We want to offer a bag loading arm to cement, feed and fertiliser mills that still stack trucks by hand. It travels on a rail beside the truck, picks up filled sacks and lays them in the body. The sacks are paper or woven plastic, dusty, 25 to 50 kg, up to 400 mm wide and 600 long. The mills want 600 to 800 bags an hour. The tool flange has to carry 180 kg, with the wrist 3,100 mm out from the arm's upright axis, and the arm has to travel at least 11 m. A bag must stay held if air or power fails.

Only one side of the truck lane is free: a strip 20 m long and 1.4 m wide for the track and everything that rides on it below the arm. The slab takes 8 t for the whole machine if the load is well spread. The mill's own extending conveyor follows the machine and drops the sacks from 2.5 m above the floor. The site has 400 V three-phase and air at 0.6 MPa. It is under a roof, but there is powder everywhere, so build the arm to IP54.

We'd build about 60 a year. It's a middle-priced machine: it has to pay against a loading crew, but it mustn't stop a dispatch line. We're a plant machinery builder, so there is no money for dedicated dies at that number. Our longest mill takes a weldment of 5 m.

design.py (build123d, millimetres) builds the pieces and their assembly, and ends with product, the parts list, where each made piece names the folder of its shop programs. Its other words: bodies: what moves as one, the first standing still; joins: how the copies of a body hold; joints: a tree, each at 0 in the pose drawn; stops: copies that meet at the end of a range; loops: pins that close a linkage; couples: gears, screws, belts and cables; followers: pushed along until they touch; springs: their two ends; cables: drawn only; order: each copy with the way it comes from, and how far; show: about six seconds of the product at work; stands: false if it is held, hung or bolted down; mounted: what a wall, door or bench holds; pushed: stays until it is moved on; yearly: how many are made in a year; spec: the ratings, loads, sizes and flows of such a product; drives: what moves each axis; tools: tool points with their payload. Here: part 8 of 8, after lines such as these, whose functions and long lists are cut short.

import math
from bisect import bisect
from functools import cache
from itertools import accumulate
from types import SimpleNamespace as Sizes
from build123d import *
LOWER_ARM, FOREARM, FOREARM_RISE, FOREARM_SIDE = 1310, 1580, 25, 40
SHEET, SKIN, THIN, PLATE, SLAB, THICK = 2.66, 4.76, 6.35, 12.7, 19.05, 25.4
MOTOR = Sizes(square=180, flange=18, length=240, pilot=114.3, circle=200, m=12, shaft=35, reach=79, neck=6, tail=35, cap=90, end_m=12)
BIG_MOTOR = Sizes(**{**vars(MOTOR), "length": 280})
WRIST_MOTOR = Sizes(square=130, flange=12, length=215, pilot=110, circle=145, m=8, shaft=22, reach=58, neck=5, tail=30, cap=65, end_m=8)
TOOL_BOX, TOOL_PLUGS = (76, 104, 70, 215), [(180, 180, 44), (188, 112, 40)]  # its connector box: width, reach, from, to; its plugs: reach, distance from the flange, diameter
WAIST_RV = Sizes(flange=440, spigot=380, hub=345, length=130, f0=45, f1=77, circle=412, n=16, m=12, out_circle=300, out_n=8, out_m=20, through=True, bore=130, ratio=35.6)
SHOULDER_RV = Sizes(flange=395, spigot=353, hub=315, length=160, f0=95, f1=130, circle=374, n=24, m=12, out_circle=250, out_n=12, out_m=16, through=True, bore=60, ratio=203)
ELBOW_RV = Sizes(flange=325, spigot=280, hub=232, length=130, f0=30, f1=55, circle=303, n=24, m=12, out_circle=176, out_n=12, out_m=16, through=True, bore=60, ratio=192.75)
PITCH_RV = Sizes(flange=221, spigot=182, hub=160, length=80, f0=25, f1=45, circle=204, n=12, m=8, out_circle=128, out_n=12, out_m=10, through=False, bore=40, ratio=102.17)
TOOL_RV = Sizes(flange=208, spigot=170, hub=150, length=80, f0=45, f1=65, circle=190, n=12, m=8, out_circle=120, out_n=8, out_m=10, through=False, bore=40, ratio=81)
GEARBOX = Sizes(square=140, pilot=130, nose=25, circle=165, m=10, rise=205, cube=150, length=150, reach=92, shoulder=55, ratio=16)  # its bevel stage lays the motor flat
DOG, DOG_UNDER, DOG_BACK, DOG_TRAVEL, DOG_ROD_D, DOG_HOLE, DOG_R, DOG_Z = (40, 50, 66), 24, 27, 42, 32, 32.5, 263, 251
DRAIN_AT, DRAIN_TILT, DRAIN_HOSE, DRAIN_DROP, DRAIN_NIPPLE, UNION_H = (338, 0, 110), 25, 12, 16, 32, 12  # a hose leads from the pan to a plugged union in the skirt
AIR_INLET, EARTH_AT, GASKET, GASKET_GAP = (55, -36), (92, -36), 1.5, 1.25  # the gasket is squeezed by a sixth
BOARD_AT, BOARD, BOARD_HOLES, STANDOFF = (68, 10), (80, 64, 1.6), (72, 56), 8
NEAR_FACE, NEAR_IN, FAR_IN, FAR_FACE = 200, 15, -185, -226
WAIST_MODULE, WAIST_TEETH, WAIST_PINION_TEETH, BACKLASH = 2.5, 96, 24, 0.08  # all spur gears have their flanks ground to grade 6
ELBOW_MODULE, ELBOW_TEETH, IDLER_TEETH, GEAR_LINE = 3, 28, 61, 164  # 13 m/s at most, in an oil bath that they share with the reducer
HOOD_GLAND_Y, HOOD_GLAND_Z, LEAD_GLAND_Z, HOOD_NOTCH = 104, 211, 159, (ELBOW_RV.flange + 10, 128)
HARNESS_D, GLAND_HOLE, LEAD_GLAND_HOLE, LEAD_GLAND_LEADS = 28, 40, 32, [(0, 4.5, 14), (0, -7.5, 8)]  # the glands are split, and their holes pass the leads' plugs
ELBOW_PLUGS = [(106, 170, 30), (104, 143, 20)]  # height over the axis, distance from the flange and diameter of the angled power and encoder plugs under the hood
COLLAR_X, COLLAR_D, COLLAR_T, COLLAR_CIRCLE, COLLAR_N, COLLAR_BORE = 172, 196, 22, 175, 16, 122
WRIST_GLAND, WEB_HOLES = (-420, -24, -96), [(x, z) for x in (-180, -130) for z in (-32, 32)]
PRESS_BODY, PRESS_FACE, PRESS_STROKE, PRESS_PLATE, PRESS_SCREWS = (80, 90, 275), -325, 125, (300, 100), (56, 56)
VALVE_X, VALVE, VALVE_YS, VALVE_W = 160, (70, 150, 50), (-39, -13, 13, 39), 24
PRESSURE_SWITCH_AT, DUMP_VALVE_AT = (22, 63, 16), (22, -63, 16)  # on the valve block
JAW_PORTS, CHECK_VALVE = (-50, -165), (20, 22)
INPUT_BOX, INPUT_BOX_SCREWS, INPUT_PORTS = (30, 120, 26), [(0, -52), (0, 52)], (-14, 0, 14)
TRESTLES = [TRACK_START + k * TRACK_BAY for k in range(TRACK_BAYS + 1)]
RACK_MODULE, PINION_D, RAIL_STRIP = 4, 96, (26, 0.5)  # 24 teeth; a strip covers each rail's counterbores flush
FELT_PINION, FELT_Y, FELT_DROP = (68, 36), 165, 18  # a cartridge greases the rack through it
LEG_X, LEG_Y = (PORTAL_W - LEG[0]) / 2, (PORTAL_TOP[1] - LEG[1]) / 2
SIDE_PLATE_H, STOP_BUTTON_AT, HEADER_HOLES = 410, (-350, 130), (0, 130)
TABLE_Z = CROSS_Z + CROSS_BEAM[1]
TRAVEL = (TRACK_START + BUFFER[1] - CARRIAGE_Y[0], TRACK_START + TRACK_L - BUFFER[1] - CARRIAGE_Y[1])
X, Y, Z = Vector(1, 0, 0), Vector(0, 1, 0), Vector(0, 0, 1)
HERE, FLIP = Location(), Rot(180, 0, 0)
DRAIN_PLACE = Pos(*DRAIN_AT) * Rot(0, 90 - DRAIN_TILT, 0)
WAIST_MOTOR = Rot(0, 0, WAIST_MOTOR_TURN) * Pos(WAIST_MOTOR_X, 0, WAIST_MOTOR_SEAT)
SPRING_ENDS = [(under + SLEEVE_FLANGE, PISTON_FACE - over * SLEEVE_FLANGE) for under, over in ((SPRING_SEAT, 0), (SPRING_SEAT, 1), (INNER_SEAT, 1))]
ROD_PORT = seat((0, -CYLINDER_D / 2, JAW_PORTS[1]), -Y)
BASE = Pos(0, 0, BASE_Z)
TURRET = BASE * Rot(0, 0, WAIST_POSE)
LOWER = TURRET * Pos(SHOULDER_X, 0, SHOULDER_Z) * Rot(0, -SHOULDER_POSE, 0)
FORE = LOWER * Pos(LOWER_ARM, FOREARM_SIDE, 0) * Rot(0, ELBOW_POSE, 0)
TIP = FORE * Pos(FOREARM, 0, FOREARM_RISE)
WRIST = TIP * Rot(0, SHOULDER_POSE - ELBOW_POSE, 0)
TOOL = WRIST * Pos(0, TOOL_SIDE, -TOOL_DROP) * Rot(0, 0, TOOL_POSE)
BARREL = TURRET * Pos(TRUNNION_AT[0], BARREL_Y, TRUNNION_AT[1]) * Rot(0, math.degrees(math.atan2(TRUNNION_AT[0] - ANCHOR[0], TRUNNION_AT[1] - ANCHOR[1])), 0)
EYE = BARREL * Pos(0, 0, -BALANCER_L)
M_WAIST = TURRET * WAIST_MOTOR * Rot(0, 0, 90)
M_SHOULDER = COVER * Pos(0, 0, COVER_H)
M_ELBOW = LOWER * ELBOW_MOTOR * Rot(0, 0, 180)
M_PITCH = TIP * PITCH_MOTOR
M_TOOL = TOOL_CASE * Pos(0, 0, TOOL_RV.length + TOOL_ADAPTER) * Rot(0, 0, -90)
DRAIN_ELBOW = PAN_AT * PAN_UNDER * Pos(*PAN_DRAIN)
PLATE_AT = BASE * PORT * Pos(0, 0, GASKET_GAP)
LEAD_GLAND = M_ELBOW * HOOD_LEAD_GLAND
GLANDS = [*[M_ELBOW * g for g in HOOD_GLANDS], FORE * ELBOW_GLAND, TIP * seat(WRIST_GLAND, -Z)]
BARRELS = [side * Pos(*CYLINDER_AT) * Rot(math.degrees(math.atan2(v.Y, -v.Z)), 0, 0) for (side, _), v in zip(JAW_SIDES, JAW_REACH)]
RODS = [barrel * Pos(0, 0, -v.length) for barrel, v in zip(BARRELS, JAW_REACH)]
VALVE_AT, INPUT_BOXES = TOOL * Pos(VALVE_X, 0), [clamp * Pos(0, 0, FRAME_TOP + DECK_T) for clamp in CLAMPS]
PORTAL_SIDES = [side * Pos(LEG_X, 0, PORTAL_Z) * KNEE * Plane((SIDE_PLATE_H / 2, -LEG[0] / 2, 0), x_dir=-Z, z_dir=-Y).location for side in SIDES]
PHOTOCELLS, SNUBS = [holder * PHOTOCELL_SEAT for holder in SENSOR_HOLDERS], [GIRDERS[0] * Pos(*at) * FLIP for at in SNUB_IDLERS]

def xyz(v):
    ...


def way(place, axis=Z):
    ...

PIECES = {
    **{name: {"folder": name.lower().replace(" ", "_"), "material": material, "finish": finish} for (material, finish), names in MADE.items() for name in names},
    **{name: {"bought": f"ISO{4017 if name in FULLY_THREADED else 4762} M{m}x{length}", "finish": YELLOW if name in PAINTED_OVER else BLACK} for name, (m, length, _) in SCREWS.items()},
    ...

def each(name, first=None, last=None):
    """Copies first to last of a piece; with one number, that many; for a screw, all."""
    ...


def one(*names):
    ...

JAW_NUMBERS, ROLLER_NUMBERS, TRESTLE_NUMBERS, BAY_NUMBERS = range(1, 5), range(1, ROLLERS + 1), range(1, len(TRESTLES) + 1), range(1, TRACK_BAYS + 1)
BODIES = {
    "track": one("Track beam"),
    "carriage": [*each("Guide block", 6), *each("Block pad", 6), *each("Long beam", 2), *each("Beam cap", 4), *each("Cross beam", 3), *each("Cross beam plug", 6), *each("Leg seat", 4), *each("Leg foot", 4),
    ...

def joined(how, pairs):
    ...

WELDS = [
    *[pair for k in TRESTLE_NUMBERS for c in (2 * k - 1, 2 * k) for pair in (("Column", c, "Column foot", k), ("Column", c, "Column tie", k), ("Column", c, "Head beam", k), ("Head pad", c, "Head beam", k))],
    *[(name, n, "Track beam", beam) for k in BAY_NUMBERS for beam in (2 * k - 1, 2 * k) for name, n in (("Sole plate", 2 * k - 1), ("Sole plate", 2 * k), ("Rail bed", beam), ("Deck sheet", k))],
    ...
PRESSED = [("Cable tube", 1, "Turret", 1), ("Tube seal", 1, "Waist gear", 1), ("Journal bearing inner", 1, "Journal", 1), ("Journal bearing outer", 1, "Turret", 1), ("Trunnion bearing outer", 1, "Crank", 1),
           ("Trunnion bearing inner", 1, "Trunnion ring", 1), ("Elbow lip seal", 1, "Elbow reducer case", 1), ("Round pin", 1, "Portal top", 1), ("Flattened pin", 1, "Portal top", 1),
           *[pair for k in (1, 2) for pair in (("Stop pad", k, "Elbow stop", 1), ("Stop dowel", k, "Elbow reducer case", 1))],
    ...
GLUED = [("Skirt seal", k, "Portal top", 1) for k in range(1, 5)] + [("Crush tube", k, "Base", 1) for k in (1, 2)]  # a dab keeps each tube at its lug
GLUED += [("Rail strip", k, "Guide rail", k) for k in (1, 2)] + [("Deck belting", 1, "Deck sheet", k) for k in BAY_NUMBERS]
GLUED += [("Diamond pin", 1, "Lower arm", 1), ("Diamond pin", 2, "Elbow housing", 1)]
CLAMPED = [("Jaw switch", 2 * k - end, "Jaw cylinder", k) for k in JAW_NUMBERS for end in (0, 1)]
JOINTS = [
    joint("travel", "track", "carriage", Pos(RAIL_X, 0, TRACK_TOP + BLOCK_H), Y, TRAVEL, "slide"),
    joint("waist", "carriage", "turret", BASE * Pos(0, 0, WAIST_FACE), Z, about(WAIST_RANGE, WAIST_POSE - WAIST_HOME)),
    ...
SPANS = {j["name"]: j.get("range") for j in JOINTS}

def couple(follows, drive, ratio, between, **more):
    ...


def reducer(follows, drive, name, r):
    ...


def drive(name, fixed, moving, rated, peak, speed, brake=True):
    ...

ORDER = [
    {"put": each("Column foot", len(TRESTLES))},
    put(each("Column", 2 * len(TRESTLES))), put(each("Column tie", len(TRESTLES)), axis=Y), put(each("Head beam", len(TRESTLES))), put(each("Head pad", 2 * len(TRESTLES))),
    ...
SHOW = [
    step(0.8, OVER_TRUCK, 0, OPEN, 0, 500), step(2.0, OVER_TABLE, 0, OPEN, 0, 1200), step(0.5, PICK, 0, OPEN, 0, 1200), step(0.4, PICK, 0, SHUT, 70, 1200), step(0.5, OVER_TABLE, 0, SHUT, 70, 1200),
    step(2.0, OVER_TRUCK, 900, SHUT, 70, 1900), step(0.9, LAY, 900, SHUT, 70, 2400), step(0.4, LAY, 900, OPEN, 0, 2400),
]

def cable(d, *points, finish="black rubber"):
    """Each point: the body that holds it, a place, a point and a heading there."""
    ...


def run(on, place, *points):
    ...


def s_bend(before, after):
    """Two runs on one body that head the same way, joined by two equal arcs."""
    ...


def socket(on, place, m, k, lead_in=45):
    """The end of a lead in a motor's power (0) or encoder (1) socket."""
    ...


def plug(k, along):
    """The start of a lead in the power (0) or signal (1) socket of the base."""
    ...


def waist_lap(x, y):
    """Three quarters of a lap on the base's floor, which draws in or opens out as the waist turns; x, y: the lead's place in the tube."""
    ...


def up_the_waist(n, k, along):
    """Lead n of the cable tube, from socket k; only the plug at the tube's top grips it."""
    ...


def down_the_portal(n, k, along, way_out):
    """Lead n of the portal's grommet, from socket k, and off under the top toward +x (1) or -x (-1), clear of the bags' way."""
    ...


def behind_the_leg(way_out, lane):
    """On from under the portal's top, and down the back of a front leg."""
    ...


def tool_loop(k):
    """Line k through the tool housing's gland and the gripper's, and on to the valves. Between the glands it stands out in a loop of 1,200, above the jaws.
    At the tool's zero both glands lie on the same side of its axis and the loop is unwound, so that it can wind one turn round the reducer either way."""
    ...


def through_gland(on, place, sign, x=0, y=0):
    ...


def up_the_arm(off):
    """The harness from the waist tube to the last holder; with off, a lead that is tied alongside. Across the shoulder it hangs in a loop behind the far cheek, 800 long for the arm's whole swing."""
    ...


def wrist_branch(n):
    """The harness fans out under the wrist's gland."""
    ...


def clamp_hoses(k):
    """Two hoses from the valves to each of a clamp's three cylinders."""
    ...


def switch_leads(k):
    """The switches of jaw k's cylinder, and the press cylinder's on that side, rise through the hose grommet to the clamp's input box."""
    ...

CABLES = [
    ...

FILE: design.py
    *[cable(*down_the_portal(3 + k, 1, -40 - 10 * k, -1), *behind_the_leg(-1, k), *run("carriage", Pos(80 - LEG_X, 0, TABLE_Z - 10 * k), ((-10, -380, 170), (0.5, 0, -1)), ((0, -480, 100), -Y), ((15, -900, 140), -Y)),
            *run("carriage", cell, ((-200, 170, -130), X), ((0, 0, -45), Z), ((0, 0, -25), Z))) for k, cell in enumerate(PHOTOCELLS)],
    *[cable(*down_the_portal(5 + k, 1, 2 - 32 * k, 1 - 2 * k), *run("carriage", side, ((*STOP_BUTTON_AT, -75), Z), ((*STOP_BUTTON_AT, -45), Z))) for k, side in enumerate(PORTAL_SIDES)],
    cable(5, *plug(1, 50), *run("carriage", PLATE_AT * Pos(*BOARD_AT) * FLIP, ((-50, 26, 55), X), ((-35, 17, STANDOFF + BOARD[2] + 7), -Z))),
    cable(5, *plug(0, 52), *run("carriage", PLATE_AT, ((50, -5, -62), (1, -0.7, 0)), ((*EARTH_AT, SKIN - 16), Z)), finish="#7fb030 plastic"),
    cable(12, *run("carriage", PLATE_AT, ((*AIR_INLET, SKIN - 14), -Z)), *run("carriage", BASE, ((150, 210, 100), (0.6, -1, -0.3))), waist_lap(0, 14)[0], finish="#3070c0 plastic"),  # into the arm harness
    *[cable(*up_the_waist(k, k, along), *run("turret", TURRET, ((-26, 8 + 14 * k, 640), Z)), *run("turret", TURRET * WAIST_MOTOR, ((20, 43 * k - 22, 285), -X), ((-110, 43 * k - 22, 280), -X), ((-165, 43 * k - 22, 228), -Z)),
            *socket("turret", M_WAIST, MOTOR, k, 5)) for k, along in ((0, -3), (1, 12))],
    *[cable(*up_the_waist(2 + k, k, along), *run("turret", TURRET, ((100, 35 + 25 * k, 495), (1, 0.4, 0)), ((275 - 25 * k, NEAR_FACE - 20, 510 + 6 * k), Y), ((275 - 25 * k, NEAR_FACE + 20, 510 + 6 * k), Y)),
            *socket("turret", M_SHOULDER, BIG_MOTOR, k)) for k, along in ((0, 12), (1, 34))],
    *[cable(*up_the_waist(4 + k, k, along), *s_bend(s_bend(up_the_arm(off), through_gland("lower arm", LEAD_GLAND, -1, x, y)), run("lower arm", M_ELBOW, ((20, *ELBOW_PLUGS[k][:2]), -X))))
      for k, ((x, y, _), along, off) in enumerate(zip(LEAD_GLAND_LEADS, (-18, 23), (31, 19)))],
    # The arm harness: power, brakes and encoders of pitch and tool, the valves' wires and the air. Its cores come from both sockets
    # The loop over the elbow lies over to the motor side and is 620 long, for the elbow's whole bend.
    cable(*up_the_waist(6, 0, 34), *s_bend(up_the_arm(0), through_gland("lower arm", GLANDS[0], -1)), *run("lower arm", M_ELBOW, ((-5, HOOD_GLAND_Y, HOOD_GLAND_Z), -X)), *through_gland("lower arm", GLANDS[1], 1),
          *run("lower arm", LOWER, ((LOWER_ARM - 75, 165, 225), (0.55, 1, 0.05)), ((LOWER_ARM + 65, 235, 200), (0.9, -0.1, -0.35))), *run("forearm", LOWER, ((LOWER_ARM + 172, 110, 135), (0.17, -1, -0.2))),
          *through_gland("forearm", GLANDS[2], -1), *run("forearm", FORE, ((COLLAR_X, -10, FOREARM_RISE - 10), X)),
          *run("forearm", TIP, ((WRIST_GLAND[0] - 95, WRIST_GLAND[1], 5), X)), *through_gland("forearm", GLANDS[3], 1)),
    *[cable(*wrist_branch(k), *run("forearm", TIP, ((-365, 40 + 15 * k, -150 - 10 * k), (1, 1, 0))), *socket("forearm", M_PITCH, WRIST_MOTOR, k, 15)) for k in (0, 1)],
    # The leads and the hose for the tool pass behind its motor, close to the pitch axis; a loop under the forearm gives the length for the pitch's whole swing.
    *[cable(*wrist_branch(2 + k), *run("forearm", TIP, ((-370, -34, -200 - 20 * k), X), ((-205, 20, -62 - 12 * k), (1, 0.5, 0.6))),
            *run("wrist", WRIST, ((-20, 72, 48 - 14 * k), X), ((95, 72, 48 - 30 * k), X)), *run("wrist", M_TOOL, ((d / 2 + 5, y - 20, z), -X), ((d / 2, y - 20, z), -X))) for k, (y, z, d) in enumerate(TOOL_PLUGS)],
    # The valves' lead is a torsion cable and the air hose is of polyurethane; in the tool's loop a spiral wrap binds them and takes the rubbing
    *[cable(*wrist_branch(4 + k), *run("forearm", TIP, ((-365 + 10 * k, -14 + 14 * k, -175), (1, 0.3, 0.1)), ((-215, 55 + 16 * k, -78), (1, 0.4, 0.6))),
            *run("wrist", WRIST, ((-88, 72 + 14 * k, 50), (0.15, 0, -1)), ((-20, 73, -28 + 16 * k), X)), *tool_loop(k), finish="#d8d2b8 plastic") for k in (0, 1)],
    *clamp_hoses(0), *clamp_hoses(1),
    *[cable(4, *run(f"jaw cylinder {k}", barrel * ROD_PORT, ((0, -CHECK_VALVE[0] / 2, 14), -Y), ((0, JAW_PORTS[1] - JAW_PORTS[0] + 22, 14), -Y), ((0, JAW_PORTS[1] - JAW_PORTS[0] + 8, 0), -Z)))
      for k, barrel in zip(JAW_NUMBERS, BARRELS)],  # the check valves' pilot lines
    *[lead for k in JAW_NUMBERS for lead in switch_leads(k)],
    cable(5, *run("gripper", INPUT_BOXES[0], ((0, INPUT_BOX[1] / 2, 16), Y), ((-30, 90, 16), -X), ((-110, 90, 16), -X)), *run("gripper", VALVE_AT, ((VALVE[0] / 2, 66, 8), -X))),
    cable(5, *run("gripper", INPUT_BOXES[1], ((0, INPUT_BOX[1] / 2, 16), Y), ((42, 102, 16), X)), *run("gripper", VALVE_AT, ((-70, 102, 8), X), ((-45, 102, 8), X), ((-18, VALVE[1] / 2, 8), -Y))),
    cable(3, *run("gripper", VALVE_AT * Pos(*PRESSURE_SWITCH_AT), ((0, 6, 37), Y), ((0, 12, 37), Y), ((0, 34, 15), -Z), ((0, 12, -7), -Y))),
    cable(DRAIN_HOSE, *run("carriage", DRAIN_ELBOW, ((DRAIN_NIPPLE, 0, DRAIN_DROP), X)), *run("carriage", BASE * DRAIN_PLACE, ((0, 0, -DRAIN_NIPPLE), Z))),
]

product = {
    "name": "Rail-travelling bag loading arm",
    "yearly": 60,
    "pieces": PIECES,
    "bodies": BODIES,
    "joins": joined("weld", WELDS) + joined("press", PRESSED) + joined("glue", GLUED) + joined("clamp", CLAMPED) + joined("snap", [("Idler circlip", 1, "Idler pin", 1)]),
    "joints": JOINTS,
    "stops": [{"joint": "travel", "at": end, "between": [f"Beam cap-{k}", f"Track buffer-{k}"]} for end, k in zip(TRAVEL, (1, 3))]
    + [{"joint": "stop dog", "at": s * DOG_TRAVEL, "between": ["Stop dog-1", f"Crush tube-{k}"]} for k, s in ((1, 1), (2, -1))]
    + [{"joint": f"jaw stroke {k}", "at": end, "between": [f"Jaw cylinder rod-{k}", f"Jaw cylinder-{k}"]} for k in JAW_NUMBERS for end in SPANS[f"jaw stroke {k}"]]
    + [{"joint": f"press {k}", "at": end, "between": [f"Press cylinder rod-{k}", f"Press cylinder-{k}"]} for k in (1, 2) for end in (0, PRESS_STROKE)],
    "followers": [{"joint": "stop dog", "between": ["Stop dog-1", "Waist stop screw-1"], "pushed": True}],
    "loops": [{"between": ["balancer rod", "turret"], "at": xyz(EYE), "axis": way(EYE, Y)}]
    + [{"between": [f"jaw rod {k}", f"jaw {k}"], "at": xyz(rod), "axis": way(rod, X)} for k, rod in zip(JAW_NUMBERS, RODS)],
    "couples": [
        couple("travel", "travel pinion", math.pi * PINION_D / 360, one("Rack", "Rack pinion"), unit=True),
        couple("felt pinion", "travel", 360 / (math.pi * FELT_PINION[0]), one("Felt pinion", "Rack"), unit=True),
        couple("travel rotor", "travel pinion", GEARBOX.ratio, one("Gearbox input", "Gearbox output"), unit=True),
        reducer("waist gear", "waist", "Waist", WAIST_RV),
        couple("waist rotor", "waist gear", -WAIST_TEETH / WAIST_PINION_TEETH, one("Waist pinion", "Waist gear")),
        reducer("shoulder rotor", "shoulder", "Shoulder", SHOULDER_RV),
        reducer("elbow input", "elbow", "Elbow", ELBOW_RV),
        couple("elbow idler", "elbow input", -ELBOW_TEETH / IDLER_TEETH, ["Idler gear-1", "Elbow gear-2"]),
        couple("elbow rotor", "elbow idler", -IDLER_TEETH / ELBOW_TEETH, ["Elbow gear-1", "Idler gear-1"]),
        reducer("pitch input", "pitch", "Pitch", PITCH_RV),
        couple("pitch rotor", "pitch input", None, one("Motor pulley", "Reducer pulley"), belt="Pitch belt-1"),
        couple("tension wheel", "pitch input", None, one("Tension wheel", "Reducer pulley"), belt="Pitch belt-1"),
        reducer("tool rotor", "tool turn", "Tool", TOOL_RV),
        *[couple(f"roller {k}", "table", None, [f"Roller-{k}", "Table motor shaft-1"], belt="Roller chain-1") for k in ROLLER_NUMBERS],
        *[couple(f"snub {k}", "table", None, [f"Snub sprocket-{k}", "Table motor shaft-1"], belt="Roller chain-1", crossed=True) for k in (1, 2)],
        couple("tail drum", "infeed", None, one("Tail drum", "Drum motor shell"), belt="Infeed belt-1"),
    ],
    "springs": [{"copy": f"{name} spring-1", "from": ["barrel", xyz(BARREL * Pos(0, 0, foot))], "to": ["balancer rod", xyz(BARREL * Pos(0, 0, top))]} for name, (foot, top) in zip(("Outer", "Middle", "Inner"), SPRING_ENDS)],

    # Each rating is the lower of the reducer's and of motor x ratio x 0.8; the reducers are the largest that the housings take.
    # Loaded, with the tool upright, the stretched arm puts 9.8 kN m on the shoulder, of which the balancer takes 3.2. The most that is left to the drive in any pose is 6.8, with the lower arm 20 degrees up and the forearm level.
    # The elbow then holds 4.1 kN m, and the pitch 1.16 with the tool on its side: each is within rated, and the peaks are left for acceleration.
    # The controller keeps the waist to 65 degrees a second. Its monitor trips at 70, where the loaded arm carries 2.6 kJ at full reach, of the 3.4 that its stop can take.
    "drives": [
        drive("travel pinion", "Motor case-1", "Motor rotor-1", 384, 768, 955),  # at the rack: 8 kN, 16 kN at the peak, and 800 mm a second
        drive("waist", "Motor case-2", "Motor rotor-2", 3100, 7800, 65),
        drive("shoulder", "Shoulder motor case-1", "Shoulder motor rotor-1", 7000, 17500, 88),
        drive("elbow", "Elbow motor case-1", "Elbow motor rotor-1", 4900, 12250, 93),
        drive("pitch", "Wrist motor case-1", "Wrist motor rotor-1", 1200, 3060, 114),
        drive("tool turn", "Tool motor case-1", "Tool motor rotor-1", 620, 1860, 220),
        drive("table", "Table motor-1", "Table motor shaft-1", 20, 40, 900),
        drive("infeed", "Drum motor axle-1", "Drum motor shell-1", 30, 60, 600),
        *[drive(f"jaw stroke {k}", f"Jaw cylinder-{k}", f"Jaw cylinder rod-{k}", 1680, 1870, 300, False) for k in JAW_NUMBERS],  # at 0.6 MPa; a shut jaw holds 650 N at its lower comb bar
        *[drive(f"press {k}", f"Press cylinder-{k}", f"Press cylinder rod-{k}", 240, 290, 300, False) for k in (1, 2)],  # at 0.15 MPa
    ],
    # The flange carries 75 kg of gripper and two bags of 50 kg, which are rated with a tenth over.
    "tools": [{"on": "Adapter plate-1", "at": xyz(TOOL * Pos(0, 0, -480)), "payload_kg": 110}],
    "cables": CABLES,
    "order": ORDER,
    "show": SHOW,
    "stands": False,
    "mounted": each("Column foot", len(TRESTLES)),
    "spec": {"grams": 6190000, "volts": 400, "ip": 54},
}
